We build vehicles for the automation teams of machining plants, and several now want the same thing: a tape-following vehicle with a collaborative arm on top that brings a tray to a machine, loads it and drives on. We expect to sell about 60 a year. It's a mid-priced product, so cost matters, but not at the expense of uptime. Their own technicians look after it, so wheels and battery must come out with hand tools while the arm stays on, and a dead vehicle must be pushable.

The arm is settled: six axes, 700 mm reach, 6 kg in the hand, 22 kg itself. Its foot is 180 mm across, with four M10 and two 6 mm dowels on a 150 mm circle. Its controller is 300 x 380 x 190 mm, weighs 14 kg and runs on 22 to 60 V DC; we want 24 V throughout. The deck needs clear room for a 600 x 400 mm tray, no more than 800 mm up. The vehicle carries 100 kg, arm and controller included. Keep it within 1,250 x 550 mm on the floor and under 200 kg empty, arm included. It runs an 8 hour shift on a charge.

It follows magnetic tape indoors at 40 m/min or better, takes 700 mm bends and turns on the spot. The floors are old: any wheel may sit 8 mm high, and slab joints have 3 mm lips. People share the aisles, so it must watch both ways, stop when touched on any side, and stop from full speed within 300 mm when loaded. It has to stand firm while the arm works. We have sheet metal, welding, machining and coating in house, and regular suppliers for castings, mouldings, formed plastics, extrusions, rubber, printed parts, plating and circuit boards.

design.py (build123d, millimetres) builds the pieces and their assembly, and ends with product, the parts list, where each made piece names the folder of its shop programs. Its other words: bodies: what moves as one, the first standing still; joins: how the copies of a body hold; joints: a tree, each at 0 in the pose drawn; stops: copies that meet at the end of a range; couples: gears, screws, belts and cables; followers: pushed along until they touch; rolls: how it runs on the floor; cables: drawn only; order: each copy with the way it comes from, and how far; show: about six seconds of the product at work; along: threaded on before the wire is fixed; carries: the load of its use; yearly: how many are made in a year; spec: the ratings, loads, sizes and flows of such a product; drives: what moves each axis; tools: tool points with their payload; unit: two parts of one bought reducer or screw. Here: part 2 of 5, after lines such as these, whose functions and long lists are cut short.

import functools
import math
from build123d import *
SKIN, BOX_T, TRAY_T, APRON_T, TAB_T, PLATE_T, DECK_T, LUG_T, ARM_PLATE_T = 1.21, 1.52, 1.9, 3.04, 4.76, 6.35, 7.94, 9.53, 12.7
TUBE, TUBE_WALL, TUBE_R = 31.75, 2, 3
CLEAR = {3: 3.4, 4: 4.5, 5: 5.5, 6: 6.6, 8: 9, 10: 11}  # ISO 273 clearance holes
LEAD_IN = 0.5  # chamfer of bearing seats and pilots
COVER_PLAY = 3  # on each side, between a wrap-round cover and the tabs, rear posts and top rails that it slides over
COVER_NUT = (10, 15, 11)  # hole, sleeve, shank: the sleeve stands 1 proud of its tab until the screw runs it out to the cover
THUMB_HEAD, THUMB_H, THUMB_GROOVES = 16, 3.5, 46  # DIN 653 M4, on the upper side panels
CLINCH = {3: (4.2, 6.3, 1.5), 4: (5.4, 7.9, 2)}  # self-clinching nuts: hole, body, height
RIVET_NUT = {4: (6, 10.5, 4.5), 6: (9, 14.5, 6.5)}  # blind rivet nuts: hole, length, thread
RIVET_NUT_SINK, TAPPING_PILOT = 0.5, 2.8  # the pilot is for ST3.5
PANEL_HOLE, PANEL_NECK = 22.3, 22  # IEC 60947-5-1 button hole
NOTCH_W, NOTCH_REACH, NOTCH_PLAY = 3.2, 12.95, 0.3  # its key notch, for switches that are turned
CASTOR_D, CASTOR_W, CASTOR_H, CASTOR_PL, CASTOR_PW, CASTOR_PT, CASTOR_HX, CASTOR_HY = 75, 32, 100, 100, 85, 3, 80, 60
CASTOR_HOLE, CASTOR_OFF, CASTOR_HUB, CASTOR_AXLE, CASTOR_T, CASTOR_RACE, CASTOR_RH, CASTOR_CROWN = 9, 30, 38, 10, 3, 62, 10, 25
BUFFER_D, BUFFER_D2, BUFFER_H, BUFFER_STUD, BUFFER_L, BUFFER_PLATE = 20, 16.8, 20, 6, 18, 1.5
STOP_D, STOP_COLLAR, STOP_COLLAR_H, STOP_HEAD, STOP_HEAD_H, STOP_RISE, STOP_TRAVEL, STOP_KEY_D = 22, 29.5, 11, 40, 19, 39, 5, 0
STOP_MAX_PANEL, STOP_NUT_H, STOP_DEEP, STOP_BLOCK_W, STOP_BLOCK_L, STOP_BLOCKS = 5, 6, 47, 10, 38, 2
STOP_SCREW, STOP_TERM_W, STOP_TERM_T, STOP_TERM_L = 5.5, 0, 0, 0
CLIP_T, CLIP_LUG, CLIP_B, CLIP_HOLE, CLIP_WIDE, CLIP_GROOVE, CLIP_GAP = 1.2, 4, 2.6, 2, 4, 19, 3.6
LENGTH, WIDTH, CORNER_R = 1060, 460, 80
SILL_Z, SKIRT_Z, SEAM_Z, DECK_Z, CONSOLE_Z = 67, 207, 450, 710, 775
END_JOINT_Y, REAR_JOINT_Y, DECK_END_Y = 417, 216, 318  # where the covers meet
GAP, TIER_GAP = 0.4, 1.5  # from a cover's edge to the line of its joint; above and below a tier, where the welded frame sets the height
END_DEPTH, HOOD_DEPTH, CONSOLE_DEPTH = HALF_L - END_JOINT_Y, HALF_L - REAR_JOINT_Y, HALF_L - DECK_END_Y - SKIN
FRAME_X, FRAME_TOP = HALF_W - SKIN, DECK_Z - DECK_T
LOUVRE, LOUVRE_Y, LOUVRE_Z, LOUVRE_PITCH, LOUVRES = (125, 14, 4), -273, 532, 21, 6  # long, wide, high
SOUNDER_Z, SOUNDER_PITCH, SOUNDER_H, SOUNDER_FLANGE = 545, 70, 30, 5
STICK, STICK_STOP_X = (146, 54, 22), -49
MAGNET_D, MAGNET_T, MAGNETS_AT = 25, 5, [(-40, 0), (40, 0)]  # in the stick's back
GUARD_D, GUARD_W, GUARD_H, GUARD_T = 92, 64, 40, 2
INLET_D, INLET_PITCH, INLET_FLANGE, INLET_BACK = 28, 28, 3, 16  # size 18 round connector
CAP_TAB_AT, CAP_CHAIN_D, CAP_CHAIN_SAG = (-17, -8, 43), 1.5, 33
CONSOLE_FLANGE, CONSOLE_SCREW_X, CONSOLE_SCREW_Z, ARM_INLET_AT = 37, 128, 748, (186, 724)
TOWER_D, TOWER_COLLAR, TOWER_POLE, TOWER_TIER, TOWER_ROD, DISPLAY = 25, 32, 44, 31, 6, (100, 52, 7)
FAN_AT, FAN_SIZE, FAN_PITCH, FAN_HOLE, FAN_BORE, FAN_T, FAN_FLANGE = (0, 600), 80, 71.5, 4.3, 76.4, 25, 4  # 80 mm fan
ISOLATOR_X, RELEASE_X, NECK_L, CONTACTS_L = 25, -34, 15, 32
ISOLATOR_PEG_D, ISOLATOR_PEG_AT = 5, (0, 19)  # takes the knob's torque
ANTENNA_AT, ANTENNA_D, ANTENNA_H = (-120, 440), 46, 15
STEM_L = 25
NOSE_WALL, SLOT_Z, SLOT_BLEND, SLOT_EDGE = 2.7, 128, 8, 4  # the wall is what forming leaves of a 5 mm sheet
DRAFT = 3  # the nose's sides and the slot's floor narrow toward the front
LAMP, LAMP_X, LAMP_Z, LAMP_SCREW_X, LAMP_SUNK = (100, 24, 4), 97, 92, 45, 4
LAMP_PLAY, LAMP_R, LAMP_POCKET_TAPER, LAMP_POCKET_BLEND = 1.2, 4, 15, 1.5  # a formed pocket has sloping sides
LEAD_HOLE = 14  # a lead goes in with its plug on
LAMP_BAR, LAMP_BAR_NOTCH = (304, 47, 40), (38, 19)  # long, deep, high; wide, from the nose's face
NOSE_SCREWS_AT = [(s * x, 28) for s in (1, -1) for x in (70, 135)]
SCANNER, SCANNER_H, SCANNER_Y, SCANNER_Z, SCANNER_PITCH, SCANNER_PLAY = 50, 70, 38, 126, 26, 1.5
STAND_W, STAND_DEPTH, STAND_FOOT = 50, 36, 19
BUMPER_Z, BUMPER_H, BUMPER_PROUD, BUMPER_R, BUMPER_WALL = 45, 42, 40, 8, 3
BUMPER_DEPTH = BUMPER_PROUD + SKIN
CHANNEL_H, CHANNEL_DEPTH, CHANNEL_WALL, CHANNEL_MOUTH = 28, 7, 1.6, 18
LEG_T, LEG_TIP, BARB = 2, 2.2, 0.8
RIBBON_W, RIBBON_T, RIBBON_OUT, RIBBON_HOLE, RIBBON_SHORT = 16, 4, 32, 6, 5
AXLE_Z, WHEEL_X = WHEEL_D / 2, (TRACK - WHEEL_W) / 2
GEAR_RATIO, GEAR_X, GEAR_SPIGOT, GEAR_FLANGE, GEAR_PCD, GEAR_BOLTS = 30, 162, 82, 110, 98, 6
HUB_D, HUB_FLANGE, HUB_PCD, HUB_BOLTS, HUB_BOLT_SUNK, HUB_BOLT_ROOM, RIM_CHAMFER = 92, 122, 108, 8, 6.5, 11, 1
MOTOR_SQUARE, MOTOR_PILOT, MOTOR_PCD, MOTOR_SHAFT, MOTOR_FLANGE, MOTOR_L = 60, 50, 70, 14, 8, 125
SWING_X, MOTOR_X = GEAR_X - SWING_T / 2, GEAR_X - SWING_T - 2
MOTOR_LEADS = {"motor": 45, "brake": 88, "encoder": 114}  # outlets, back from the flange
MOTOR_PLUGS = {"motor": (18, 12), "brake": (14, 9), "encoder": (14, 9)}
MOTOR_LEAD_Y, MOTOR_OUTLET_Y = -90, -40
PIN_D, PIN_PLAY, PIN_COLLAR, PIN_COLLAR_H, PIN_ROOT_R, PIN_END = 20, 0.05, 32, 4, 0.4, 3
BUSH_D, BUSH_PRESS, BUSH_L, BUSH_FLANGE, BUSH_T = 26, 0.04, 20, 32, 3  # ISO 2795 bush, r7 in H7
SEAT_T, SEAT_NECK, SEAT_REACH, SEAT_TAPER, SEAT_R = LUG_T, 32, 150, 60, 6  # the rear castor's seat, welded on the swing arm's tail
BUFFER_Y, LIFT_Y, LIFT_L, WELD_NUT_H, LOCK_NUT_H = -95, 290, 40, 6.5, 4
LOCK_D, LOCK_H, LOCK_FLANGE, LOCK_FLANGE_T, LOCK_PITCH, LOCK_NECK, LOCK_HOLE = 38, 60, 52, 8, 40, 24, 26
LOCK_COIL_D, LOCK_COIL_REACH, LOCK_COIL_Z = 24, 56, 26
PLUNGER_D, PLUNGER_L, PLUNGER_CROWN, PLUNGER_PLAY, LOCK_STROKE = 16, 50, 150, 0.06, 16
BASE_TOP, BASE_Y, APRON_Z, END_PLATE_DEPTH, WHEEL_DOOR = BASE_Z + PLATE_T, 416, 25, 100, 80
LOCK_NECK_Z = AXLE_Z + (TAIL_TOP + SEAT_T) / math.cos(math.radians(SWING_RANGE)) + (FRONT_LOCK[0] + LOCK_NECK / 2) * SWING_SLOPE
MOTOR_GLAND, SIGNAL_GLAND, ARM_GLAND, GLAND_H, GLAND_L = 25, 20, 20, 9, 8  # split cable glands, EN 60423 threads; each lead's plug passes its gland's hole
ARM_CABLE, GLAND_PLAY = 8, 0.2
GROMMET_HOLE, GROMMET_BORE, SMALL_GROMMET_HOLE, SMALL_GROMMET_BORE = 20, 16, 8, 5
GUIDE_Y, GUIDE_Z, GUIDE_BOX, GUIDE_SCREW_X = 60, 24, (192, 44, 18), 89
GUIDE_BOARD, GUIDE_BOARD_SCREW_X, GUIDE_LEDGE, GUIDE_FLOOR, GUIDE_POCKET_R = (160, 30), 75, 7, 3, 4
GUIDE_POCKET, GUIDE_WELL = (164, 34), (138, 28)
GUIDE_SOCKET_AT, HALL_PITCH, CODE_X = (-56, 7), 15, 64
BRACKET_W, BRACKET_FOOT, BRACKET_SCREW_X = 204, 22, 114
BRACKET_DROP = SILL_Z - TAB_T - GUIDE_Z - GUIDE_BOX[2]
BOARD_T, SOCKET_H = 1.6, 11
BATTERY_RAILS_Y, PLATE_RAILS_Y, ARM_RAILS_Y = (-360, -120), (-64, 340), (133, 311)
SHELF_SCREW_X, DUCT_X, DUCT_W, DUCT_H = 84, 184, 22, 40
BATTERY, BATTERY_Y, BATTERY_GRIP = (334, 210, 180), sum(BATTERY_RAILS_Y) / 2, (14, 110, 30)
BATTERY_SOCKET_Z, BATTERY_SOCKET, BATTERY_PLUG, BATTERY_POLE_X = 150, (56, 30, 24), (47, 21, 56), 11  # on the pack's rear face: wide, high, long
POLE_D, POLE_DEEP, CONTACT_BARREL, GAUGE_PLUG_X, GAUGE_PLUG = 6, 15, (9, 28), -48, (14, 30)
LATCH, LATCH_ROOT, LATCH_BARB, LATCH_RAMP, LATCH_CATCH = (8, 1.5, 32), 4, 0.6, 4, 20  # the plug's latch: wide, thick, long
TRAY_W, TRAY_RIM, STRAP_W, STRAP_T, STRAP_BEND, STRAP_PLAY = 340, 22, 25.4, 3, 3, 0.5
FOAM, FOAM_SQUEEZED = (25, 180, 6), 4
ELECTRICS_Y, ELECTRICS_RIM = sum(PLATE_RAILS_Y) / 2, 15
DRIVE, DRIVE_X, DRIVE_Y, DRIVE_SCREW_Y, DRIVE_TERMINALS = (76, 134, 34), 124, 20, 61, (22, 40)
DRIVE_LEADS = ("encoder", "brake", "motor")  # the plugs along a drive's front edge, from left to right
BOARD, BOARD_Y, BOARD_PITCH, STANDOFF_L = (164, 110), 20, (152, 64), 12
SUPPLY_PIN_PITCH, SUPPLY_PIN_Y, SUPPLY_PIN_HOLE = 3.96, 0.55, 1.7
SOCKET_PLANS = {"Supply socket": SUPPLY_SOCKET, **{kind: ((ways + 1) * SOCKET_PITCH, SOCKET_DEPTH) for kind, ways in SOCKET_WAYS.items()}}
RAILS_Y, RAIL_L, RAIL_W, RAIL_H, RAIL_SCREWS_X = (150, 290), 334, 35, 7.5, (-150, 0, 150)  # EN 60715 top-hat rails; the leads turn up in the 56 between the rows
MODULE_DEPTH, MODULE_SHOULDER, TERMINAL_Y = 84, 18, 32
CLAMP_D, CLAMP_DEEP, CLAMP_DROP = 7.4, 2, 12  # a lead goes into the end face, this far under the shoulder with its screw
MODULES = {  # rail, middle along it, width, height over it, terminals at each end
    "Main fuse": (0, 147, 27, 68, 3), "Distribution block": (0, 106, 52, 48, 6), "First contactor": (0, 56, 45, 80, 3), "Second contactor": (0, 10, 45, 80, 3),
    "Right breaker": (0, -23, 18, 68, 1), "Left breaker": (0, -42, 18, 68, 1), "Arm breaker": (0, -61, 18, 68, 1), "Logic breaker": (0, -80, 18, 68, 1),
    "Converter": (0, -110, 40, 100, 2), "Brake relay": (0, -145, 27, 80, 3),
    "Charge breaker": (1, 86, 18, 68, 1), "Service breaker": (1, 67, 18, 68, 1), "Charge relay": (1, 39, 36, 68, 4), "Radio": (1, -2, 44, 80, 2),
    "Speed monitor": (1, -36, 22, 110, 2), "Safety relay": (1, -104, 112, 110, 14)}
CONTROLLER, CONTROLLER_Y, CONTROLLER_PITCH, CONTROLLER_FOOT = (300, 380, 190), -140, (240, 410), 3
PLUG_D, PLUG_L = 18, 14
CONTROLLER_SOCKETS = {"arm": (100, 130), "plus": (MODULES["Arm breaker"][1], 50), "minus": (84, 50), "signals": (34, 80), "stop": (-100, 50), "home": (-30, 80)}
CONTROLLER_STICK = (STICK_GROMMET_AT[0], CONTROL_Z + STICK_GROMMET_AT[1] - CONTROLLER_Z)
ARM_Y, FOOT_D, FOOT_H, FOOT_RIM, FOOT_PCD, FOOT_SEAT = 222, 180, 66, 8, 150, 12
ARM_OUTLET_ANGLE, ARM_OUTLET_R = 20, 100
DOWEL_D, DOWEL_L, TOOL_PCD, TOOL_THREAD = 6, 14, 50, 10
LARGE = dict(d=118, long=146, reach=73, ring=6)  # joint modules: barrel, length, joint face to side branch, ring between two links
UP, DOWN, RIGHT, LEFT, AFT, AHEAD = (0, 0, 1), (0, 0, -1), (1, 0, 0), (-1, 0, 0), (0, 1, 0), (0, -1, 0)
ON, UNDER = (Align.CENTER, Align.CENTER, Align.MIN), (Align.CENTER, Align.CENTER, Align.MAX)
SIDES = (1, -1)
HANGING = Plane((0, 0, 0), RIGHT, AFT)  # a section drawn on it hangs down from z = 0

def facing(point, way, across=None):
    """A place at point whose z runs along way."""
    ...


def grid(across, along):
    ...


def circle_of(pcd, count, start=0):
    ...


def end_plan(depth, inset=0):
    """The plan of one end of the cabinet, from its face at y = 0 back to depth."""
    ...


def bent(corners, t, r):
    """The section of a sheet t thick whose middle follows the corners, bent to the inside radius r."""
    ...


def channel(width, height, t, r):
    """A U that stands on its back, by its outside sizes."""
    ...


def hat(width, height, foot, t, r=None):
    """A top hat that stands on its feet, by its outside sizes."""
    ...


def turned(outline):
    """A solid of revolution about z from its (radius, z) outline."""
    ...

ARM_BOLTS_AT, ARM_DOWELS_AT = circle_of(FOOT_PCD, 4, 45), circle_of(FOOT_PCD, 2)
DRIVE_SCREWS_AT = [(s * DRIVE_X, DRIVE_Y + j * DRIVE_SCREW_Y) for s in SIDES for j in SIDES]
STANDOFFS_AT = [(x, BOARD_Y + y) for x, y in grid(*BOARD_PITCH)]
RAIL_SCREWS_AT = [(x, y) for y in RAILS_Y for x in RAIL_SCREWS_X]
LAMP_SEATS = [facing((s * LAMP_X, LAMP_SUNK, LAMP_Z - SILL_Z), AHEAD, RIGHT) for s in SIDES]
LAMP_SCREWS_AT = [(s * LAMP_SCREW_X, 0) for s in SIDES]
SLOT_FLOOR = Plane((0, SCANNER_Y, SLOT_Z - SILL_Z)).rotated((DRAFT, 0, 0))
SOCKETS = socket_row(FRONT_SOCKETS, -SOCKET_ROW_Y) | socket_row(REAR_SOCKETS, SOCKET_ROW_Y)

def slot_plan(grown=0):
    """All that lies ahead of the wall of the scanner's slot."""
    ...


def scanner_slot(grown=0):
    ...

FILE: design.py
def lamp_pocket(grown=0):
    """Its floor is z = 0, and it opens toward +z."""
    wider = LAMP_PLAY + grown * math.tan(math.radians(45 - LAMP_POCKET_TAPER / 2))
    with BuildPart() as pocket:
        with BuildSketch(Plane.XY.offset(-grown)):
            RectangleRounded(LAMP[0] + 2 * wider, LAMP[1] + 2 * wider, LAMP_R + wider)
        extrude(amount=LAMP_SUNK + grown + 1, taper=-LAMP_POCKET_TAPER)
        fillet(pocket.edges().group_by(Axis.Z)[0], LAMP_POCKET_BLEND + grown)
    return pocket.part


def nose_body(inset=0, spare=0):
    """The nose as a solid, or the room inside its wall; spare runs it on past its trimmed edges."""
    back, slope = END_DEPTH - GAP + spare, math.tan(math.radians(DRAFT))
    with BuildPart() as solid:
        with BuildSketch(Plane.XY.offset(-spare)) as plan:
            with Locations((0, back)):
                Trapezoid(WIDTH - 2 * inset + 2 * spare * slope, back - inset, 90 - DRAFT, rotation=180, align=(Align.CENTER, Align.MIN))
            fillet(plan.vertices().group_by(Axis.Y)[0], CORNER_R - inset)
        extrude(amount=SKIRT_Z - SILL_Z + 2 * spare)
        add(scanner_slot(inset), mode=Mode.SUBTRACT)
        fillet(solid.faces().filter_by(SLOT_FLOOR).edges().filter_by(Axis.X).sort_by(Axis.Y)[0], SLOT_EDGE - inset)
        with Locations(*LAMP_SEATS):
            add(lamp_pocket(inset), mode=Mode.SUBTRACT)
        fillet(solid.edges(Select.NEW), SLOT_EDGE - inset)
    return solid.part


def scanner_window():
    with BuildSketch() as window:
        with Locations((0, SCANNER_Y)):
            RectangleRounded(SCANNER + 2 * SCANNER_PLAY, SCANNER + 2 * SCANNER_PLAY, 5 + SCANNER_PLAY)
    return window.sketch


def make_nose():
    """A formed shell, which the lamps clamp to the lamp bar. The same at both ends."""
    with BuildPart() as nose:
        add(nose_body())
        add(nose_body(NOSE_WALL), mode=Mode.SUBTRACT)
        split(bisect_by=Plane.XY.offset(GAP), keep=Keep.TOP)  # trimmed clear of the apron
        extrude(Plane.XY.offset(SLOT_Z - SILL_Z) * scanner_window(), amount=2 * NOSE_WALL, both=True, mode=Mode.SUBTRACT)
        with Locations(*LAMP_SEATS):
            Hole(LEAD_HOLE / 2, NOSE_WALL)
            with Locations(*LAMP_SCREWS_AT):
                Hole(CLEAR[4] / 2, NOSE_WALL)  # for M3, with room for the shell's scatter
    return nose.part


def make_slot_roof():
    with BuildPart() as roof:
        with BuildSketch():
            add(end_plan(END_DEPTH - GAP, SKIN + 0.1))
            add(slot_plan(NOSE_WALL), mode=Mode.INTERSECT)
        extrude(amount=SKIN)
    return roof.part


# ---------------------------------------------------------------- bought: the bumper's safety edges and rails; x points outward, y up, z along the run


def channel_section():
    with BuildSketch() as section:
        Rectangle(CHANNEL_DEPTH, CHANNEL_H, align=(Align.MIN, Align.CENTER))
        with Locations((CHANNEL_DEPTH / 2, 0)):
            Rectangle(CHANNEL_DEPTH - 2 * CHANNEL_WALL, CHANNEL_H - 2 * CHANNEL_WALL, mode=Mode.SUBTRACT)
        with Locations((CHANNEL_DEPTH, 0)):
            Rectangle(CHANNEL_DEPTH, CHANNEL_MOUTH, mode=Mode.SUBTRACT)
    return section.sketch


def bumper_section():
    """A hollow nose with lips that hide the rail, and two barbed legs that clip into it."""
    play = 0.2
    back, catch, leg = CHANNEL_DEPTH + play, CHANNEL_DEPTH - CHANNEL_WALL - play, CHANNEL_MOUTH / 2 - play
    with BuildSketch() as section:
        Rectangle(BUMPER_DEPTH, BUMPER_H, align=(Align.MIN, Align.CENTER))
        fillet(section.vertices().group_by(Axis.X)[-1], BUMPER_R)
        Rectangle(back, BUMPER_H - 2 * BUMPER_WALL, align=(Align.MIN, Align.CENTER), mode=Mode.SUBTRACT)
        Polygon((back, leg), (catch, leg), (catch, leg + play + BARB), (LEG_TIP, leg - play), (LEG_TIP, leg - LEG_T), (back, leg - LEG_T), align=None)
        mirror(about=Plane.XZ)
        with Locations(((back + RIBBON_OUT) / 2, 0)):  # this chamber is meant to give way after the ribbon has switched; to be tested
            RectangleRounded(RIBBON_OUT - back - 2 * BUMPER_WALL, BUMPER_H - 3 * BUMPER_WALL, 3, mode=Mode.SUBTRACT)
        with Locations(((RIBBON_OUT + BUMPER_DEPTH - BUMPER_WALL) / 2, 0)):
            RectangleRounded(BUMPER_DEPTH - BUMPER_WALL - RIBBON_OUT, BUMPER_H - 3 * BUMPER_WALL, 3, mode=Mode.SUBTRACT)
    return section.sketch


def ribbon_section():
    with BuildSketch() as section:
        with Locations((RIBBON_OUT, 0)):
            Rectangle(RIBBON_T, RIBBON_W, align=(Align.MIN, Align.CENTER))
    return section.sketch


def along_the_side(section, short=0):
    with BuildPart() as run:
        extrude(section, amount=END_JOINT_Y - short, both=True)
    return run.part


def round_the_end(section, short=0):
    """Across one end of the chassis and round both its corners."""
    back = SKIN + short - END_DEPTH
    with BuildPart() as run:
        with BuildLine(Plane.XZ) as path:
            FilletPolyline((back, -FRAME_X), (0, -FRAME_X), (0, FRAME_X), (back, FRAME_X), radius=CORNER_R - SKIN)
        sweep(Plane((back, 0, -FRAME_X), DOWN, RIGHT) * section, path.line)
    return run.part


def make_channel(run, screws, lead):
    with BuildPart() as rail:
        add(run(channel_section(), GAP))
        with Locations(*screws):
            Hole(CLEAR[3] / 2, CHANNEL_DEPTH)
        with Locations(facing((0, 0, -lead), RIGHT)):
            Hole(SMALL_GROMMET_HOLE / 2, CHANNEL_DEPTH)
    return rail.part


def make_bumper(run, lead):
    with BuildPart() as strip:
        add(run(bumper_section()))
        with Locations(facing((0, 0, -lead), RIGHT)):
            Hole(RIBBON_HOLE / 2, RIBBON_OUT + 1)
    return strip.part


# ---------------------------------------------------------------- sensor mounts, trays and boards


def make_scanner_stand():
    with BuildPart() as stand:
        extrude(Plane.XZ * hat(STAND_W, SCANNER_Z - SILL_Z - TRAY_T, STAND_FOOT, TRAY_T), amount=STAND_DEPTH / 2, both=True)
        with Locations(*grid(SCANNER_PITCH, SCANNER_PITCH)):
            Hole(CLEAR[3] / 2)
        Hole(LEAD_HOLE / 2)
    return stand.part


def make_lamp_bar():
    """An angle behind the nose, in the end plate's coordinates. Held from below, it slides out forward with nose, lamps and scanner on it."""
    (long, foot, high), face = LAMP_BAR, LAMP_SUNK + NOSE_WALL
    middle = face + TRAY_T / 2
    with BuildPart() as bar:
        extrude(Plane.YZ * bent([(middle, high), (middle, TRAY_T / 2), (face + foot, TRAY_T / 2)], TRAY_T, TRAY_T), amount=long / 2, both=True)
        with BuildSketch():  # a key reaches the scanner's screws through this
            with Locations((0, LAMP_BAR_NOTCH[1])):
                RectangleRounded(LAMP_BAR_NOTCH[0], foot, 3, align=(Align.CENTER, Align.MIN))
        extrude(amount=TRAY_T, mode=Mode.SUBTRACT)
        with Locations(*NOSE_SCREWS_AT):
            Hole(CLINCH[4][0] / 2)
        with Locations(*LAMP_SEATS):
            Hole(LEAD_HOLE / 2)
            with Locations(*LAMP_SCREWS_AT):
                Hole(CLINCH[3][0] / 2)
    return bar.part


def make_guide_bracket():
    """Hangs from z = 0. Aluminium, so that it leaves the tape's field alone."""
    with BuildPart() as bracket:
        extrude(HANGING * hat(BRACKET_W, BRACKET_DROP, BRACKET_FOOT, TRAY_T), amount=GUIDE_BOX[1] / 2, both=True)
        with Locations(*[(s * x, 0) for s in SIDES for x in (BRACKET_SCREW_X, GUIDE_SCREW_X)]):
            Hole(CLEAR[4] / 2)
        with Locations(GUIDE_SOCKET_AT):
            Hole(8)
    return bracket.part


def make_guide_housing():
    high = GUIDE_BOX[2]
    with BuildPart() as housing:
        with BuildSketch():
            RectangleRounded(*GUIDE_BOX[:2], GUIDE_POCKET_R)
        extrude(amount=high)
        for size, floor in ((GUIDE_POCKET, GUIDE_LEDGE), (GUIDE_WELL, GUIDE_FLOOR)):
            with BuildSketch(Plane.XY.offset(floor)):
                RectangleRounded(*size, GUIDE_POCKET_R)
            extrude(amount=high, mode=Mode.SUBTRACT)
        with Locations(*[(s * GUIDE_SCREW_X, 0) for s in SIDES]):
            Hole(4 / 2)
        with Locations(*[(s * GUIDE_BOARD_SCREW_X, 0) for s in SIDES]):
            Hole(3 / 2)
    return housing.part


def bare_board(size, holes):
    with BuildPart() as board:
        with BuildSketch():
            RectangleRounded(*size, 3)
        extrude(amount=BOARD_T)
        with Locations(*holes):
            Hole(3.2 / 2)
    return board.part


def make_guide_board():
    return bare_board(GUIDE_BOARD, [(s * GUIDE_BOARD_SCREW_X, 0) for s in SIDES])


def make_control_board():
    x, y = SOCKETS["supply"]
    with BuildPart() as board:
        add(bare_board(BOARD, grid(*BOARD_PITCH)))
        with Locations(*[(x + s * SUPPLY_PIN_PITCH / 2, y + SUPPLY_PIN_Y) for s in SIDES]):
            Hole(SUPPLY_PIN_HOLE / 2)
    return board.part


def shelf(rails, rim, screw):
    """A sheet with two raised edges that lies on two rails."""
    span = rails[1] - rails[0]
    with BuildPart() as tray:
        extrude(Plane.XZ * channel(TRAY_W + 2 * TRAY_T, rim, TRAY_T, TRAY_T), amount=(span + TUBE) / 2, both=True)
        with Locations(*grid(2 * SHELF_SCREW_X, span)):
            Hole(CLEAR[screw] / 2)
    return tray.part


def make_battery_tray():
    return shelf(BATTERY_RAILS_Y, TRAY_RIM, 6)


def make_battery_strap():
    span, wide = BATTERY_RAILS_Y[1] - BATTERY_RAILS_Y[0], BATTERY[1] + 2 * (STRAP_T + STRAP_PLAY)
    with BuildPart() as strap:
        extrude(Plane.YZ * hat(wide, BATTERY[2] + FOAM_SQUEEZED + STRAP_T, (span + TUBE - wide) / 2, STRAP_T, STRAP_BEND), amount=STRAP_W / 2, both=True)
        with Locations(*[(0, s * span / 2) for s in SIDES]):
            Hole(CLEAR[6] / 2)
    return strap.part


def make_electrical_plate():
    with BuildPart() as plate:
        add(shelf(PLATE_RAILS_Y, ELECTRICS_RIM, 4))
        with Locations(*[(x, y - ELECTRICS_Y) for x, y in DRIVE_SCREWS_AT + RAIL_SCREWS_AT]):
            Hole(CLINCH[4][0] / 2)
        with Locations(*[(x, y - ELECTRICS_Y) for x, y in STANDOFFS_AT]):
            Hole(CLINCH[3][0] / 2)
    return plate.part


# ---------------------------------------------------------------- bought: fasteners and small parts

CAP_HEAD = {4: (7, 3), 5: (8.5, 4), 6: (10, 5), 8: (13, 6), 10: (16, 8)}  # ISO 4762: head, key
BUTTON_HEAD = {3: (5.7, 1.65, 2), 4: (7.6, 2.2, 2.5)}  # ISO 7380: head, height, key
NYLON_NUT = {3: (5.5, 2.4, 4), 4: (7, 3.2, 5), 8: (13, 6.8, 9.2), 16: (24, 14.8, 19.6)}


def socket_screw(outline, top, key, deep):
    with BuildPart() as screw:
        add(outline)
        with BuildSketch(Plane.XY.offset(top)):
            RegularPolygon(key / 2, 6, major_radius=False)
        extrude(amount=-deep, mode=Mode.SUBTRACT)
    return screw.part


@functools.cache
def make_cap_screw(d, length):
    head, key = CAP_HEAD[d]
    return socket_screw(turned([(0, -length), (d / 2, -length), (d / 2, 0), (head / 2, 0), (head / 2, 0.9 * d), (head / 2 - 0.1 * d, d), (0, d)]), d, key, d / 2)


@functools.cache
def make_button_screw(d, length):
    head, high, key = BUTTON_HEAD[d]
    with BuildPart() as blank:
        with BuildSketch(Plane.XZ):
            with BuildLine():
                Polyline((0.21 * head, high), (0, high), (0, -length), (d / 2, -length), (d / 2, 0), (head / 2, 0), (head / 2, 0.15 * high))
                RadiusArc((head / 2, 0.15 * high), (0.21 * head, high), -0.6 * head)
            make_face()
        revolve(axis=Axis.Z)
    return socket_screw(blank.part, high, key, 0.6 * high)


def make_sunk_screw(length):
    """ISO 10642 M8."""
    return socket_screw(turned([(0, -length), (4, -length), (4, -4.96), (8.96, 0), (0, 0)]), 0, 5, 3)


def ring(outside, bore, high):
    with BuildPart() as piece:
        Cylinder(outside / 2, high, align=ON)
        Hole(bore / 2)
    return piece.part


def hexagon(flats, bore, high):
    with BuildPart() as piece:
        with BuildSketch():
            RegularPolygon(flats / 2, 6, major_radius=False)
        extrude(amount=high)
        Hole(bore / 2)
    return piece.part


def make_nylon_nut(d):
    flats, body, high = NYLON_NUT[d]
    with BuildPart() as nut:
        add(hexagon(flats, d, body))
        add(turned([(d / 2, body), (0.47 * flats, body), (0.4 * flats, high), (d / 2, high)]))
    return nut.part


def make_hexagon_bolt(length):
    """ISO 4017 M8."""
    with BuildPart() as bolt:
        with BuildSketch():
            RegularPolygon(13 / 2, 6, major_radius=False)
        extrude(amount=5.3)
        Cylinder(8 / 2, length, align=UNDER)
    return bolt.part


def make_tapping_screw():
    """ST3.5 x 9.5."""
    return turned([(0, -9.5), (0.35, -9.5), (1.75, -6.7), (1.75, 0), (3.3, 0), (3.3, 1.7), (2.25, 2.9), (0, 2.9)])


def make_thumb_screw(length):
    with BuildPart() as screw:
        Cylinder(THUMB_HEAD / 2, THUMB_H, align=ON)
        chamfer(screw.edges().filter_by(GeomType.CIRCLE), 0.4)
        with PolarLocations(THUMB_HEAD / 2, THUMB_GROOVES):  # straight knurl
            Box(0.6, 0.6, THUMB_H, rotation=(0, 0, 45), align=ON, mode=Mode.SUBTRACT)
        Cylinder(4 / 2, length, align=UNDER)
    return screw.part


def make_cover_nut():
    """Drawn run out to the cover, which lies on z = 0, and in one piece"""
    hole, sleeve, shank = (COVER_NUT[0] / 2, COVER_NUT[1] / 2, COVER_NUT[2])
    return turned([(2, 0), (sleeve, 0), (sleeve, -COVER_PLAY), (hole, -COVER_PLAY), (hole, 0.5 - COVER_PLAY - shank), (hole - 0.5, -COVER_PLAY - shank), (2, -COVER_PLAY - shank)])


def make_weld_nut():
    with BuildPart() as nut:
        Box(14, 14, WELD_NUT_H, align=ON)
        Hole(8 / 2)
    return nut.part


def make_clinch_nut(d):
    hole, body, high = CLINCH[d]
    return turned([(d / 2, -0.9), (hole / 2, -0.9), (hole / 2, 0), (body / 2, 0), (body / 2, high), (d / 2, high)])


def make_rivet_nut(d):
    """Drawn before its neck folds behind the wall"""
    hole, long, thread = RIVET_NUT[d]
    r, neck = hole / 2, 0.6 * d
    return turned([(neck, 0), (r + RIVET_NUT_SINK, 0), (r, -RIVET_NUT_SINK), (r, 0.4 - long), (r - 0.4, -long), (d / 2, -long), (d / 2, thread - long), (neck, thread - long)])


def make_dowel():
    r = DOWEL_D / 2
    return turned([(0, 0), (r - 0.6, 0), (r, 0.6), (r, DOWEL_L - 0.6), (r - 0.6, DOWEL_L), (0, DOWEL_L)])


def make_gland(d, lead):
    """Its two halves close round a cable that has its plug on."""
    r, head = d / 2, d / 2 + 2
    with BuildPart() as gland:
        add(turned([(0, -GLAND_L), (r, -GLAND_L), (r, 0), (head, 0), (head, GLAND_H - 2), (r, GLAND_H), (0, GLAND_H)]))
        with Locations(*[(s * head, 0, 2) for s in SIDES]):  # spanner flats
            Box(2, d, GLAND_H, align=ON, mode=Mode.SUBTRACT)
        Hole((lead + GLAND_PLAY) / 2)
    return gland.part


def make_grommet(hole, bore, panel):
    """For plate, its lower lip is only a barb."""
    lip, barb = hole / 2 + 2, hole / 2 + (2 if panel < APRON_T else 0.6)
    return turned([(bore / 2, 2), (lip, 2), (lip, 0), (hole / 2, 0), (hole / 2, -panel), (barb, -panel), (hole / 2 - 0.5, -panel - 2), (bore / 2, -panel - 2)])


def make_bush():
    foot, seat = BUSH_T - BUSH_L, (BUSH_D + BUSH_PRESS) / 2
    return turned([(PIN_D / 2, foot), (seat - 0.6, foot), (seat, foot + 0.6), (seat, 0), (BUSH_FLANGE / 2, 0), (BUSH_FLANGE / 2, BUSH_T), (PIN_D / 2 + 0.6, BUSH_T), (PIN_D / 2, BUSH_T - 0.6)])


def make_clip_ring():
    inner = CLIP_GROOVE / 2  # it sits on the groove's floor
    across = CLIP_GAP / 2 + CLIP_WIDE / 2  # from the middle to a plier hole
    with BuildPart() as ring:
        with BuildSketch() as flat:
            with Locations((0, 0.2 * CLIP_B)):
                Circle(inner + 0.8 * CLIP_B)  # off centre: the ring thins towards its lugs
            with Locations((-across, -0.6 * inner), (across, -0.6 * inner)):
                Rectangle(CLIP_WIDE, inner + CLIP_LUG, align=(Align.CENTER, Align.MAX))
            Circle(inner + CLIP_LUG, mode=Mode.INTERSECT)
            Circle(inner, mode=Mode.SUBTRACT)
            Rectangle(CLIP_GAP, inner + 2 * CLIP_LUG, align=(Align.CENTER, Align.MAX), mode=Mode.SUBTRACT)
            fillet(flat.vertices(), 0.15 * CLIP_B)
            down = math.sqrt((inner + CLIP_LUG - CLIP_HOLE) ** 2 - across**2)
            with Locations((-across, -down), (across, -down)):
                Circle(CLIP_HOLE / 2, mode=Mode.SUBTRACT)  # for the pliers
        extrude(amount=CLIP_T)
    return ring.part


def make_buffer_stud():
    with BuildPart() as stud:
        with Locations((0, 0, BUFFER_L / 2)):
            Cylinder(BUFFER_STUD / 2, BUFFER_L)
        chamfer(stud.edges().group_by(Axis.Z)[-1], BUFFER_STUD * 0.1)
        with Locations((0, 0, -BUFFER_PLATE / 2)):
            Cylinder(BUFFER_D / 2 - 1, BUFFER_PLATE)
    return stud.part


def make_buffer_foot():
    with BuildPart() as foot:
        with Locations((0, 0, -BUFFER_H / 2)):
            Cone(BUFFER_D2 / 2, BUFFER_D / 2, BUFFER_H)
        fillet(foot.edges().group_by(Axis.Z)[0], 0.06 * BUFFER_D)
        with Locations((0, 0, -BUFFER_PLATE / 2)):
            Cylinder(BUFFER_D / 2 - 1, BUFFER_PLATE, mode=Mode.SUBTRACT)  # rubber reaches round the plate's edge
    return foot.part


# ---------------------------------------------------------------- bought: castor, rocker lock, hub gear and servomotor


def make_castor_plate():
    with BuildPart() as plate:
        with Locations((0, 0, -CASTOR_PT / 2)):
            Box(CASTOR_PL, CASTOR_PW, CASTOR_PT)
        fillet(plate.edges().filter_by(Axis.Z), 2.5 * CASTOR_PT)
        with GridLocations(CASTOR_HX, CASTOR_HY, 2, 2):
            Hole(CASTOR_HOLE / 2)
        with Locations((0, 0, -CASTOR_PT)):  # upper ball race
            Cone(0.36 * CASTOR_RACE, 0.46 * CASTOR_RACE, 0.45 * CASTOR_RH, rotation=(180, 0, 0), align=(Align.CENTER, Align.CENTER, Align.MIN))
        floor = CASTOR_PT + CASTOR_RH + CASTOR_T
        Cylinder(CASTOR_AXLE / 2 + 1, floor + 0.2, align=UNDER)  # king pin, riveted under the fork
        with Locations((0, 0, -floor - 0.2)):
            Cone(0.8 * CASTOR_AXLE + 1, 0.6 * CASTOR_AXLE, 0.3 * CASTOR_AXLE, rotation=(180, 0, 0), align=(Align.CENTER, Align.CENTER, Align.MIN))
        Cylinder(0.8 * CASTOR_AXLE, CASTOR_PT, mode=Mode.SUBTRACT)  # the pin's head lies sunk in the plate
    return plate.part


def make_castor_fork():
    top, axle = -CASTOR_PT - CASTOR_RH, CASTOR_D / 2 - CASTOR_H
    with BuildPart() as fork:
        with BuildSketch(Plane.YZ):  # bent sheet: a crown and two legs
            with Locations((0, top - CASTOR_H)):
                RectangleRounded(CASTOR_HUB + 2 * CASTOR_T, 2 * CASTOR_H, 2.5 * CASTOR_T)
                RectangleRounded(CASTOR_HUB, 2 * CASTOR_H - 2 * CASTOR_T, 1.5 * CASTOR_T, mode=Mode.SUBTRACT)
        extrude(amount=2 * CASTOR_D, both=True)
        with BuildSketch(Plane.XZ):  # outline from the side
            with Locations((-CASTOR_OFF, axle)):
                Circle(1.3 * CASTOR_AXLE)
            with Locations((0, top - CASTOR_RH / 2)):
                Rectangle(CASTOR_RACE, CASTOR_RH)
            make_hull()
        extrude(amount=CASTOR_D, both=True, mode=Mode.INTERSECT)
        with Locations((0, 0, top)):  # lower ball race
            Cone(CASTOR_RACE / 2, 0.46 * CASTOR_RACE, 0.5 * CASTOR_RH, align=(Align.CENTER, Align.CENTER, Align.MIN))
        with Locations((0, 0, top)):
            Cylinder(CASTOR_AXLE / 2 + 1.1, 3 * CASTOR_RH, mode=Mode.SUBTRACT)
        with Locations(Location((-CASTOR_OFF, 0, axle), (90, 0, 0))):
            Cylinder(CASTOR_AXLE / 2, CASTOR_HUB + 2 * CASTOR_T + 1.6 * CASTOR_AXLE)
        for side in (-1, 1):  # bolt head and nut
            with BuildSketch(Plane((-CASTOR_OFF, side * (CASTOR_HUB / 2 + CASTOR_T), axle), (1, 0, 0), (0, side, 0))):
                RegularPolygon(0.8 * CASTOR_AXLE, 6, major_radius=False)
            extrude(amount=0.65 * CASTOR_AXLE)
    return fork.part


def make_castor_wheel():
    with BuildPart() as wheel:
        axle = Plane((-CASTOR_OFF, 0, CASTOR_D / 2 - CASTOR_H), AFT, RIGHT)
        with BuildSketch(axle):  # crowned, so that it swivels without scrubbing
            with Locations((0, CASTOR_D / 2 - CASTOR_CROWN)):
                Circle(CASTOR_CROWN)
            Rectangle(2 * CASTOR_CROWN, CASTOR_D / 2 - CASTOR_CROWN, align=(Align.CENTER, Align.MIN))
            Rectangle(CASTOR_W, CASTOR_D, align=(Align.CENTER, Align.MIN), mode=Mode.INTERSECT)
        revolve(axis=Axis(axle.origin, AFT))
        for side in (-1, 1):
            with Locations(Location((-CASTOR_OFF, side * CASTOR_W / 2, CASTOR_D / 2 - CASTOR_H), (90, 0, 0))):
                Cylinder(0.38 * CASTOR_D, 0.06 * CASTOR_W, mode=Mode.SUBTRACT)  # the rim lies in from the tread
                Cylinder(0.33 * CASTOR_D, 0.6 * CASTOR_W, mode=Mode.SUBTRACT)
        with Locations(Location((-CASTOR_OFF, 0, CASTOR_D / 2 - CASTOR_H), (90, 0, 0))):
            Cylinder(0.9 * CASTOR_AXLE + 2, CASTOR_HUB - 0.4)
            Cylinder(CASTOR_AXLE / 2 + 0.1, 2 * CASTOR_HUB, mode=Mode.SUBTRACT)
    return wheel.part


def make_lock_body():
    """Stands on the base plate, with its valve's coil toward -x."""
    with BuildPart() as body:
        with BuildSketch():
            RectangleRounded(LOCK_FLANGE, LOCK_FLANGE, 6)
        extrude(amount=LOCK_FLANGE_T)
        with Locations(*grid(LOCK_PITCH, LOCK_PITCH)):
            Hole(CLEAR[5] / 2)
        Cylinder(LOCK_D / 2, LOCK_H, align=ON)
        chamfer(body.edges().group_by(Axis.Z)[-1], 2)
        Cylinder(LOCK_NECK / 2, BASE_TOP - LOCK_NECK_Z, align=UNDER)
        with Locations(facing((0, 0, LOCK_COIL_Z), LEFT)):
            Cylinder(LOCK_COIL_D / 2, LOCK_COIL_REACH, align=ON)
        with Locations((0, 0, CASTOR_H + SEAT_T - BASE_TOP)):
            Cylinder((PLUNGER_D + PLUNGER_PLAY) / 2, PLUNGER_L + LOCK_STROKE / 2, align=ON, mode=Mode.SUBTRACT)
    return body.part


def make_lock_plunger():
    """Its crowned tip is at z = 0."""
    with BuildPart() as plunger:
        Cylinder(PLUNGER_D / 2, PLUNGER_L, align=ON)
        with Locations((0, 0, PLUNGER_CROWN)):
            Sphere(PLUNGER_CROWN, mode=Mode.INTERSECT)
    return plunger.part

HUB_BEARINGS_Z, HUB_SEAT = (16, 42), WHEEL_X - GEAR_X  # from the gear's mounting face
MOTOR_FACE, MOTOR_SCREWS_AT = MOTOR_X - GEAR_X, circle_of(MOTOR_PCD, 4, 45)


def make_gear_carrier():
    spigot = GEAR_SPIGOT / 2 - 0.02
    with BuildPart() as carrier:
        add(turned([(MOTOR_PILOT / 2 + 0.02, MOTOR_FACE), (spigot - 0.5, MOTOR_FACE), (spigot, MOTOR_FACE + 0.5), (spigot, 0), (GEAR_FLANGE / 2, 0), (GEAR_FLANGE / 2, 8), (30, 8), (30, 52),
                    (6.1, 52), (6.1, 17), (13.1, 17), (13.1, MOTOR_FACE + 4), (MOTOR_PILOT / 2 + 0.02, MOTOR_FACE + 4)]))
        with Locations(*circle_of(GEAR_PCD, GEAR_BOLTS)):
            Hole(6 / 2)
        with Locations(*[(x, y, MOTOR_FACE) for x, y in MOTOR_SCREWS_AT]):
            Hole(5 / 2, 12)
    return carrier.part


def make_gear_hub():
    pilot = HUB_D / 2 - 0.02
    with BuildPart() as hub:
        add(turned([(39.05, 9), (HUB_FLANGE / 2, 9), (HUB_FLANGE / 2, HUB_SEAT), (pilot, HUB_SEAT), (pilot, 56), (pilot - 1, 57), (0, 57), (0, 53), (39.05, 53)]))
        with Locations(*circle_of(HUB_PCD, HUB_BOLTS)):
            Hole(6 / 2)
    return hub.part


def make_gear_sun():
    with BuildPart() as sun:
        add(turned([(MOTOR_SHAFT / 2, MOTOR_FACE + 5), (13, MOTOR_FACE + 5), (13, 16.5), (6, 16.5), (6, 52.5), (0, 52.5), (0, 13), (MOTOR_SHAFT / 2, 13)]))
        with Locations((MOTOR_SHAFT / 2, 0, 13)):
            Box(4.6, 5, 30, align=UNDER, mode=Mode.SUBTRACT)  # DIN 6885 keyway
    return sun.part


def motor_section(front, back, lead, gland):
    """A length of the motor's square body, with room at the corners for its screws and a cable outlet."""
    with BuildPart() as section:
        with BuildSketch(Plane.XY.offset(-front)):
            Rectangle(MOTOR_SQUARE, MOTOR_SQUARE)
            with Locations(*grid(MOTOR_SQUARE, MOTOR_SQUARE)):
                RectangleRounded(21, 21, 5, mode=Mode.SUBTRACT)
        extrude(amount=front - back)
        with Locations(facing((-MOTOR_SQUARE / 2, 0, -MOTOR_LEADS[lead]), LEFT)):
            Cylinder(gland / 2, -MOTOR_OUTLET_Y - MOTOR_SQUARE / 2, align=ON)
    return section.part


def make_motor_housing():
    with BuildPart() as housing:
        with BuildSketch():
            RectangleRounded(MOTOR_SQUARE, MOTOR_SQUARE, 5)
        extrude(amount=-MOTOR_FLANGE)
        with Locations(*MOTOR_SCREWS_AT):
            Hole(CLEAR[5] / 2)
        Cylinder(MOTOR_PILOT / 2, 3, align=ON)
        add(motor_section(MOTOR_FLANGE, 80, "motor", 14))
        add(turned([(0, 3), (8, 3), (8, -2), (16, -2), (16, -11), (26, -11), (26, -71), (16, -71), (16, -80), (0, -80)]), mode=Mode.SUBTRACT)
    return housing.part


def make_motor_rotor():
    with BuildPart() as rotor:
        add(turned([(0, 29), (MOTOR_SHAFT / 2, 29), (MOTOR_SHAFT / 2, 1), (7.45, 1), (7.45, -18), (14, -18), (14, -64), (7.45, -64), (7.45, -80), (4, -80), (4, -117), (0, -117)]))
        with Locations((MOTOR_SHAFT / 2, 0, 17)):
            Box(4, 5, 20)  # key
    return rotor.part


def make_motor_brake():
    with BuildPart() as brake:
        add(motor_section(80, 102, "brake", 9))
        Hole(4.1)
        with Locations((0, 0, -80)):
            Hole(9, 1)
    return brake.part


def make_encoder_cover():
    with BuildPart() as cover:
        add(motor_section(102, MOTOR_L, "encoder", 11))
        with Locations((0, 0, -102)):
            Hole(24, MOTOR_L - 105)
    return cover.part


# ---------------------------------------------------------------- bought: controls, lamps and sensors


def make_stop_guard():
    with BuildPart() as guard:
        Cylinder(GUARD_D / 2, GUARD_H, align=ON)
        with BuildSketch(Plane.YZ):
            Polygon((-GUARD_W / 2, 0), (GUARD_W / 2, 0), (GUARD_W / 2, 8), (18, GUARD_H), (-18, GUARD_H), (-GUARD_W / 2, 8), align=None)
        extrude(amount=GUARD_D, both=True, mode=Mode.INTERSECT)
        with Locations((0, 0, GUARD_T)):
            Cylinder(GUARD_D / 2 - 9, GUARD_H, align=ON, mode=Mode.SUBTRACT)
        Hole(PANEL_HOLE / 2)
    return guard.part


def make_stop_body():
    with BuildPart() as body:
        Cylinder(STOP_COLLAR / 2, STOP_COLLAR_H, align=(Align.CENTER, Align.CENTER, Align.MIN))
        fillet(body.edges().group_by(Axis.Z)[-1], 1.2)
        Cylinder(STOP_D / 2, STOP_MAX_PANEL + STOP_NUT_H + 2, rotation=(180, 0, 0), align=(Align.CENTER, Align.CENTER, Align.MIN))
        with Locations((0, 0, STOP_COLLAR_H)):
            Cylinder(0.41 * STOP_D + 0.15, 2 * STOP_TRAVEL + 2, mode=Mode.SUBTRACT)  # the head's stem slides here
    return body.part


def make_stop_head():
    with BuildPart() as head:
        with Locations((0, 0, STOP_RISE - STOP_HEAD_H / 2)):
            Cylinder(STOP_HEAD / 2, STOP_HEAD_H)
        fillet(head.edges().group_by(Axis.Z)[-1], 0.5 * STOP_HEAD_H)
        fillet(head.edges().group_by(Axis.Z)[0], 1.5)
        with Locations((0, 0, STOP_COLLAR_H - 0.8)):
            Cylinder(0.41 * STOP_D, STOP_RISE - STOP_COLLAR_H - 2, align=(Align.CENTER, Align.CENTER, Align.MIN))
        if STOP_KEY_D:
            with Locations((0, 0, STOP_RISE - 1)):
                Cylinder(STOP_KEY_D / 2, 5, align=(Align.CENTER, Align.CENTER, Align.MIN))
            with Locations((0, 0, STOP_RISE + 4)):
                Box(2, 0.55 * STOP_KEY_D, 6, mode=Mode.SUBTRACT)  # keyway
        else:
            with BuildSketch(Plane.XY.offset(STOP_RISE)):  # arrows that show the way to turn
                for a in (0, 120, 240):
                    SlotArc(CenterArc((0, 0), 0.19 * STOP_HEAD, a, 60), 0.035 * STOP_HEAD)
                    with Locations(Location((0.19 * STOP_HEAD * math.cos(math.radians(a)), 0.19 * STOP_HEAD * math.sin(math.radians(a)), 0), (0, 0, a + 30))):
                        RegularPolygon(0.07 * STOP_HEAD, 3)
            extrude(amount=-0.7, mode=Mode.SUBTRACT)
    return head.part


def make_stop_contacts():
    top = -STOP_MAX_PANEL - STOP_NUT_H - 2
    with BuildPart() as contacts:
        with Locations((0, 0, top - 3)):
            Box(STOP_COLLAR, STOP_COLLAR, 6)  # coupling on the body's end
        fillet(contacts.edges().filter_by(Axis.Z), 2)
        with Locations((0, 0, (top - 6 - STOP_DEEP) / 2)):
            with GridLocations(STOP_BLOCK_W, 0, STOP_BLOCKS, 1):
                Box(STOP_BLOCK_W - 0.3, STOP_BLOCK_L, STOP_DEEP + top - 6)
        if STOP_SCREW:
            with GridLocations(STOP_BLOCK_W, STOP_BLOCK_L, STOP_BLOCKS, 2):
                with Locations((0, 0, 8 - STOP_DEEP)):
                    Box(4.5, 12, 4.5, mode=Mode.SUBTRACT)  # the wire goes in at the block's end
            with GridLocations(STOP_BLOCK_W, STOP_BLOCK_L - 10, STOP_BLOCKS, 2):
                with Locations((0, 0, -STOP_DEEP)):
                    Cylinder(STOP_SCREW / 2 + 0.5, 6, mode=Mode.SUBTRACT)
                with Locations((0, 0, 2.2 - STOP_DEEP)):
                    Cylinder(STOP_SCREW / 2, 2.4)  # terminal screw, sunk
                with Locations((0, 0, 1 - STOP_DEEP)):
                    Box(STOP_SCREW, 1, 1.6, mode=Mode.SUBTRACT)
        else:
            with Locations((0, 0, -STOP_DEEP - STOP_TERM_L / 2)):
                with GridLocations(STOP_BLOCK_W, STOP_BLOCK_L - 1.6 * STOP_TERM_W, STOP_BLOCKS, 2):
                    Box(STOP_TERM_W, STOP_TERM_T, STOP_TERM_L)
    return contacts.part


def make_isolator_contacts():
    """Clips on the end of the knob's neck."""
    with BuildPart() as block:
        with BuildSketch(Plane.XY.offset(3 - NECK_L)):
            RectangleRounded(54, 60, 2)
        extrude(amount=-CONTACTS_L - 3)
        with Locations((0, 0, 3 - NECK_L)):
            Hole(PANEL_NECK / 2, 3)
    return block.part


def make_ring_nut():
    with BuildPart() as nut:
        Cylinder(14.5, 6, align=UNDER)
        with PolarLocations(14.5, 6):
            Hole(1.5)
        Hole(PANEL_NECK / 2)
    return nut.part


def keyed_neck(length):
    """The neck of a switch that is turned, with the lug that lies in its hole's notch."""
    with BuildPart() as neck:
        Cylinder(PANEL_NECK / 2, length, align=UNDER)
        Box(NOTCH_W - NOTCH_PLAY, NOTCH_REACH - NOTCH_PLAY, BOX_T - 0.1, align=(Align.CENTER, Align.MAX, Align.MAX))
    return neck.part


def make_isolator_knob():
    with BuildPart() as knob:
        add(turned([(0, 0), (24, 0), (24, 4), (18, 7), (0, 7)]))
        with BuildSketch():
            SlotOverall(44, 10, rotation=90)
        extrude(amount=17)
        add(keyed_neck(NECK_L))
        with Locations(ISOLATOR_PEG_AT):
            Cylinder(ISOLATOR_PEG_D / 2, 2 * BOX_T, align=UNDER)
    return knob.part


def make_release_switch():
    with BuildPart() as switch:
        add(turned([(0, 0), (15, 0), (15, 6), (11, 9), (11, 14), (0, 14)]))
        add(keyed_neck(STEM_L))
        with Locations((0, 0, 14)):  # keyway
            Box(2, 9, 12, mode=Mode.SUBTRACT)
    return switch.part


def make_antenna():
    with BuildPart() as antenna:
        Cylinder(ANTENNA_D / 2, ANTENNA_H, align=ON)
        fillet(antenna.edges().group_by(Axis.Z)[-1], 6)
        Cylinder(PANEL_NECK / 2, STEM_L, align=UNDER)
    return antenna.part


def make_button_body():
    return turned([(0, -STEM_L), (PANEL_NECK / 2, -STEM_L), (PANEL_NECK / 2, 0), (24, 0), (24, 6), (18, 11), (0, 11)])


def make_button_lens():
    return turned([(0, 11), (12, 11), (11, 14), (0, 14)])


def make_display():
    with BuildPart() as display:
        with BuildSketch():
            RectangleRounded(*DISPLAY[:2], 3)
        extrude(amount=DISPLAY[2])
        with Locations((0, 0, DISPLAY[2])):
            Box(DISPLAY[0] - 16, DISPLAY[1] - 14, 1, mode=Mode.SUBTRACT)
        Cylinder(PANEL_NECK / 2, STEM_L, align=UNDER)
    return display.part


def make_tower_pole():
    """Its tie rod runs up through the tiers to a lid."""
    r, rod, top = TOWER_D / 2, TOWER_ROD / 2, TOWER_POLE + 3 * TOWER_TIER
    return turned([(0, -STEM_L), (PANEL_NECK / 2, -STEM_L), (PANEL_NECK / 2, 0), (TOWER_COLLAR / 2, 0), (TOWER_COLLAR / 2, 2), (r, 3), (r, TOWER_POLE), (rod, TOWER_POLE), (rod, top), (r - 1, top), (r - 2, top + 1), (0, top + 1)])


def make_tower_tier():
    return turned([(TOWER_ROD / 2, 0), (TOWER_D / 2, 0), (TOWER_D / 2, TOWER_TIER - 1), (TOWER_D / 2 - 1, TOWER_TIER), (TOWER_ROD / 2, TOWER_TIER)])


def make_stick():
    with BuildPart() as stick:
        with BuildSketch():
            RectangleRounded(*STICK[:2], 22)
        extrude(amount=STICK[2])
        fillet(stick.edges().group_by(Axis.Z)[-1], 4)
        with Locations(*[(x, y, STICK[2]) for x in (-10, 13, 36) for y in (-11, 11)], (58, 0, STICK[2])):  # keys
            Cylinder(6.5, 2)
        with Locations(*MAGNETS_AT):
            Hole(MAGNET_D / 2 + 0.05, MAGNET_T)
    return stick.part


def make_stick_magnet():
    with BuildPart() as magnet:
        Cylinder(MAGNET_D / 2, MAGNET_T, align=ON)
    return magnet.part


def make_stick_stop():
    with BuildPart() as stop:
        Cylinder(10, 8, align=ON)
        with Locations((0, 0, 8)):
            Cylinder(15, 11, align=ON)
        fillet(stop.edges().group_by(Axis.Z)[-1], 4)
    return stop.part


def make_inlet():
    with BuildPart() as inlet:
        with BuildSketch():
            RectangleRounded(INLET_PITCH + 10, INLET_PITCH + 10, 4)
        extrude(amount=INLET_FLANGE)
        with Locations(*grid(INLET_PITCH, INLET_PITCH)):
            Hole(CLEAR[3] / 2)
        with Locations((0, 0, -INLET_BACK)):
            Cylinder(INLET_D / 2, INLET_BACK + 40, align=ON)
    return inlet.part


def make_inlet_cap():
    with BuildPart() as cap:
        add(turned([(INLET_D / 2, 28), (16, 28), (16, 46), (13, 49), (0, 49), (0, 40), (INLET_D / 2, 40)]))
        with Locations(CAP_TAB_AT):  # pull tab
            Box(14, 12, 3, rotation=(0, 0, 30))
    return cap.part


def make_lamp_body():
    with BuildPart() as lamp:
        Box(*LAMP, align=ON)
        fillet(lamp.edges().filter_by(Axis.Z), LAMP_R)
        chamfer(lamp.edges().group_by(Axis.Z)[0], LEAD_IN)
        with Locations(*LAMP_SCREWS_AT):
            Hole(3.2 / 2)
    return lamp.part


def make_lamp_lens():
    with BuildPart() as lens:
        Box(2 * LAMP_SCREW_X - 7, LAMP[1] - 3, 2.5, align=ON)
        chamfer(lens.edges().group_by(Axis.Z)[-1], 1)
    return lens.part


def make_scanner():
    with BuildPart() as scanner:
        with BuildSketch():
            RectangleRounded(SCANNER, SCANNER, 5)
        extrude(amount=SCANNER_H / 2)
        chamfer(scanner.edges().group_by(Axis.Z)[-1], 1.5)
        add(turned([(0, SCANNER_H / 2), (21, SCANNER_H / 2), (23.5, SCANNER_H - 8), (24.5, SCANNER_H - 8), (24.5, SCANNER_H - 1), (23.5, SCANNER_H), (0, SCANNER_H)]))
        with Locations(*grid(SCANNER_PITCH, SCANNER_PITCH)):
            Hole(3 / 2, 6)
    return scanner.part


# ---------------------------------------------------------------- bought: electrics


def make_sounder():
    """It sounds inward, and is heard through the louvres."""
    with BuildPart() as sounder:
        with BuildSketch():
            SlotOverall(SOUNDER_PITCH + 12, 16)
        extrude(amount=SOUNDER_FLANGE)
        Cylinder(25, SOUNDER_H, align=ON)
        with Locations(*[(s * SOUNDER_PITCH / 2, 0) for s in SIDES]):
            Hole(CLEAR[3] / 2)
        with Locations(*[(x, y, SOUNDER_H) for x, y in circle_of(30, 6)]):
            Hole(3, 3)
    return sounder.part


def make_fan_frame():
    with BuildPart() as frame:
        with BuildSketch(Plane.XY, Plane.XY.offset(FAN_T - FAN_FLANGE)):
            RectangleRounded(FAN_SIZE, FAN_SIZE, 3.5)
        extrude(amount=FAN_FLANGE)
        Cylinder(FAN_SIZE / 2 - 0.2, FAN_T, align=ON)
        Hole(FAN_BORE / 2)
        Cylinder(17.5, 3, align=ON)
        Box(FAN_BORE + 1, 4, 3, align=ON)
        Box(4, FAN_BORE + 1, 3, align=ON)
        with Locations(*grid(FAN_PITCH, FAN_PITCH)):
            Hole(FAN_HOLE / 2)
    return frame.part


def make_fan_rotor():
    with BuildPart() as rotor:
        with Locations((0, 0, 3.4)):
            Cylinder(17.5, 21, align=ON)
        with PolarLocations(25.5, 7):
            with Locations(Location((0, 0, 14), (48, 0, 0))):
                Box(20, 24, 1.4)
    return rotor.part


def make_battery():
    """A closed steel case: cells, fuse and protection board are inside, and the poles lie deep in a keyed socket."""
    with BuildPart() as battery:
        Box(*BATTERY, align=ON)
        fillet(battery.edges().filter_by(Axis.Z), 5)
        fillet(battery.edges().group_by(Axis.Z)[-1], 3)
        with Locations(*[(s * (BATTERY[0] - BATTERY_GRIP[0]) / 2, 0, BATTERY_SOCKET_Z) for s in SIDES]):  # grips
            Box(*BATTERY_GRIP, mode=Mode.SUBTRACT)
        with Locations(facing((0, BATTERY[1] / 2, BATTERY_SOCKET_Z), AFT, RIGHT)):
            Box(*BATTERY_SOCKET, align=ON)
            Box(*BATTERY_PLUG, align=ON, mode=Mode.SUBTRACT)
            with Locations(*[(s * BATTERY_POLE_X, 0) for s in SIDES]):
                Cylinder(POLE_D / 2, POLE_DEEP, align=UNDER, mode=Mode.SUBTRACT)
            with Locations((0, -BATTERY_SOCKET[1] / 2, LATCH_CATCH + 0.1)):  # window for the plug's latch
                Box(LATCH[0] + 1, BATTERY_SOCKET[1], LATCH_RAMP + 1, align=UNDER, mode=Mode.SUBTRACT)
            with Locations((GAUGE_PLUG_X, 0)):  # M12 plug of the gauge's CAN lead
                Cylinder(GAUGE_PLUG[0] / 2, GAUGE_PLUG[1], align=ON)
    return battery.part


def make_battery_plug():
    with BuildPart() as plug:
        Box(*BATTERY_PLUG, align=ON)
        with Locations(*[(s * BATTERY_PLUG[0] / 2, 0, BATTERY_PLUG[2] - 16) for s in SIDES]):  # finger grips
            Box(5, BATTERY_PLUG[1], 18, mode=Mode.SUBTRACT)
        with Locations(*[(s * BATTERY_POLE_X, 0) for s in SIDES]):
            Hole(CLAMP_D / 2)
            Cylinder(CONTACT_BARREL[0] / 2, CONTACT_BARREL[1], align=ON, mode=Mode.SUBTRACT)
        top = -BATTERY_PLUG[1] / 2
        with Locations((0, top, LATCH_ROOT)):
            Box(LATCH[0] + 2, 2 * (LATCH[1] + 2), BATTERY_PLUG[2], align=ON, mode=Mode.SUBTRACT)
            Box(*LATCH, align=(Align.CENTER, Align.MIN, Align.MIN))
        with BuildSketch(Plane.YZ):
            Polygon((top, LATCH_CATCH - LATCH_RAMP), (top, LATCH_CATCH), (top - LATCH_BARB, LATCH_CATCH), align=None)
        extrude(amount=LATCH[0] / 2, both=True)
    return plug.part


def make_battery_contact():
    """Its pin goes into a pole, and its barrel is crimped on the lead."""
    with BuildPart() as contact:
        Cylinder(POLE_D / 2, POLE_DEEP, align=UNDER)
        chamfer(contact.edges().group_by(Axis.Z)[0], 1)
        Cylinder(CONTACT_BARREL[0] / 2, CONTACT_BARREL[1], align=ON)
    return contact.part


def make_strap_foam():
    with BuildPart() as foam:
        Box(*FOAM, align=UNDER)
    return foam.part


def make_servo_drive():
    with BuildPart() as drive:
        Box(*DRIVE[:2], 3, align=ON)
        Box(DRIVE[0], DRIVE[1] - 24, DRIVE[2] - 8, align=ON)
        with Locations(*[(i * DRIVE_TERMINALS[0], DRIVE_TERMINALS[1]) for i in (-1, 0, 1)], (0, 0), (-DRIVE_TERMINALS[0], 0)):  # keyed plugs
            Box(*MOTOR_PLUGS["motor"], DRIVE[2], align=ON)
        for i, lead in enumerate(DRIVE_LEADS, -1):
            with Locations((i * DRIVE_TERMINALS[0], -DRIVE_TERMINALS[1])):
                Box(*MOTOR_PLUGS[lead], DRIVE[2], align=ON)
        with Locations(*[(0, s * DRIVE_SCREW_Y) for s in SIDES]):
            Hole(CLEAR[4] / 2)
    return drive.part


def make_board_socket(kind):
    """A header with its latching plug."""
    long, deep = SOCKET_PLANS[kind]
    with BuildPart() as socket:
        Box(long, deep, SOCKET_H - 3, align=ON)
        Box(long - 1.4, deep - 1.4, SOCKET_H, align=ON)
    return socket.part


def make_din_rail():
    with BuildPart() as rail:
        extrude(Plane((0, 0, RAIL_H), AHEAD, RIGHT) * hat(RAIL_W - 8, RAIL_H, 4, 1), amount=RAIL_L / 2, both=True)
        with Locations(*[(x, 0) for x in RAIL_SCREWS_X]):
            Hole(CLEAR[4] / 2)
    return rail.part


def terminals_x(name):
    _, _, wide, _, count = MODULES[name]
    return [(k - (count - 1) / 2) * wide / count for k in range(count)]


def rail_block(wide, deep, high):
    """A block that clips on the rail, whose top is z = 0."""
    with BuildPart() as block:
        with Locations((0, 0, -5)):
            Box(wide, deep, high + 5, align=ON)
        Box(wide, RAIL_W + 0.1, 1.1, align=UNDER, mode=Mode.SUBTRACT)
        Box(wide, RAIL_W - 1, 5, align=UNDER, mode=Mode.SUBTRACT)
    return block.part


def make_module(name):
    _, _, wide, high, _ = MODULES[name]
    with BuildPart() as module:
        add(rail_block(wide, MODULE_DEPTH, high - MODULE_SHOULDER))
        Box(wide, 45, high, align=ON)
        with Locations(*[(x, s * TERMINAL_Y, high - MODULE_SHOULDER) for x in terminals_x(name) for s in SIDES]):
            Hole(CLAMP_D / 2, CLAMP_DEEP)
        with Locations(*[facing((x, s * MODULE_DEPTH / 2, high - MODULE_SHOULDER - CLAMP_DROP), (0, s, 0)) for x in terminals_x(name) for s in SIDES]):
            Hole(CLAMP_D / 2, CLAMP_DEEP)
    return module.part


DUCT_ENDS = (BATTERY_RAILS_Y[0] - TUBE / 2, PLATE_RAILS_Y[1] + TUBE / 2)


def make_duct():
    with BuildPart() as duct:
        extrude(Plane.XZ.offset(-DUCT_ENDS[0]) * channel(DUCT_W, DUCT_H, 1.2, 1), amount=DUCT_ENDS[1] - DUCT_ENDS[0], dir=AFT)
        with Locations(*[(0, y, 10) for y in range(-340, 340, 40)]):
            Box(DUCT_W, 8, DUCT_H, align=ON, mode=Mode.SUBTRACT)
        with Locations(*[(0, y) for y in BATTERY_RAILS_Y + PLATE_RAILS_Y]):
            Hole(CLEAR[4] / 2)
    return duct.part


def make_controller():
    with BuildPart() as box:
        Box(*CONTROLLER, align=ON)
        fillet(box.edges().filter_by(Axis.Y), 4)
        Box(CONTROLLER[0] - 20, CONTROLLER_PITCH[1] + 20, CONTROLLER_FOOT, align=ON)
        with Locations(*grid(*CONTROLLER_PITCH)):
            Hole(CLEAR[6] / 2)
        with Locations(*[(s * CONTROLLER[0] / 2, LOUVRE_Y - CONTROLLER_Y + 20, z) for s in SIDES for z in range(60, 170, 20)]):  # air intakes
            Box(6, 110, 8, mode=Mode.SUBTRACT)
        with Locations(*[facing((x, CONTROLLER[1] / 2, z), AFT) for x, z in CONTROLLER_SOCKETS.values()], facing((CONTROLLER_STICK[0], -CONTROLLER[1] / 2, CONTROLLER_STICK[1]), AHEAD)):
            Cylinder(PLUG_D / 2, PLUG_L, align=ON)
    return box.part




def make_arm_foot():
    with BuildPart() as foot:
        add(turned([(0, 0), (FOOT_D / 2, 0), (FOOT_D / 2, FOOT_RIM), (LARGE["d"] / 2 - 2, FOOT_H - 6), (LARGE["d"] / 2 - 2, FOOT_H), (0, FOOT_H)]))
        with Locations(*ARM_BOLTS_AT):
            Hole(CLEAR[10] / 2)
            with Locations((0, 0, FOOT_SEAT)):
                Cylinder(17, FOOT_H, align=ON, mode=Mode.SUBTRACT)
        with Locations(*ARM_DOWELS_AT):
            Hole(DOWEL_D / 2, DOWEL_L - DECK_T + 0.5)
        with Locations(Rot(0, 0, ARM_OUTLET_ANGLE) * facing((ARM_OUTLET_R, 0, ARM_INLET_AT[1] - DECK_Z), RIGHT)):
            Cylinder(7, 25, align=UNDER)
    return foot.part


def branch_length(size):
    return size["reach"] - size["ring"]


def cap_line(size, near, far):
    """The slanted parting of a joint's cap, near and far diameters above the branch's axis."""
    d = size["d"]
    return Plane((0, 0, size["reach"] + d * (near + far) / 2), z_dir=(far - near, 0, 1))
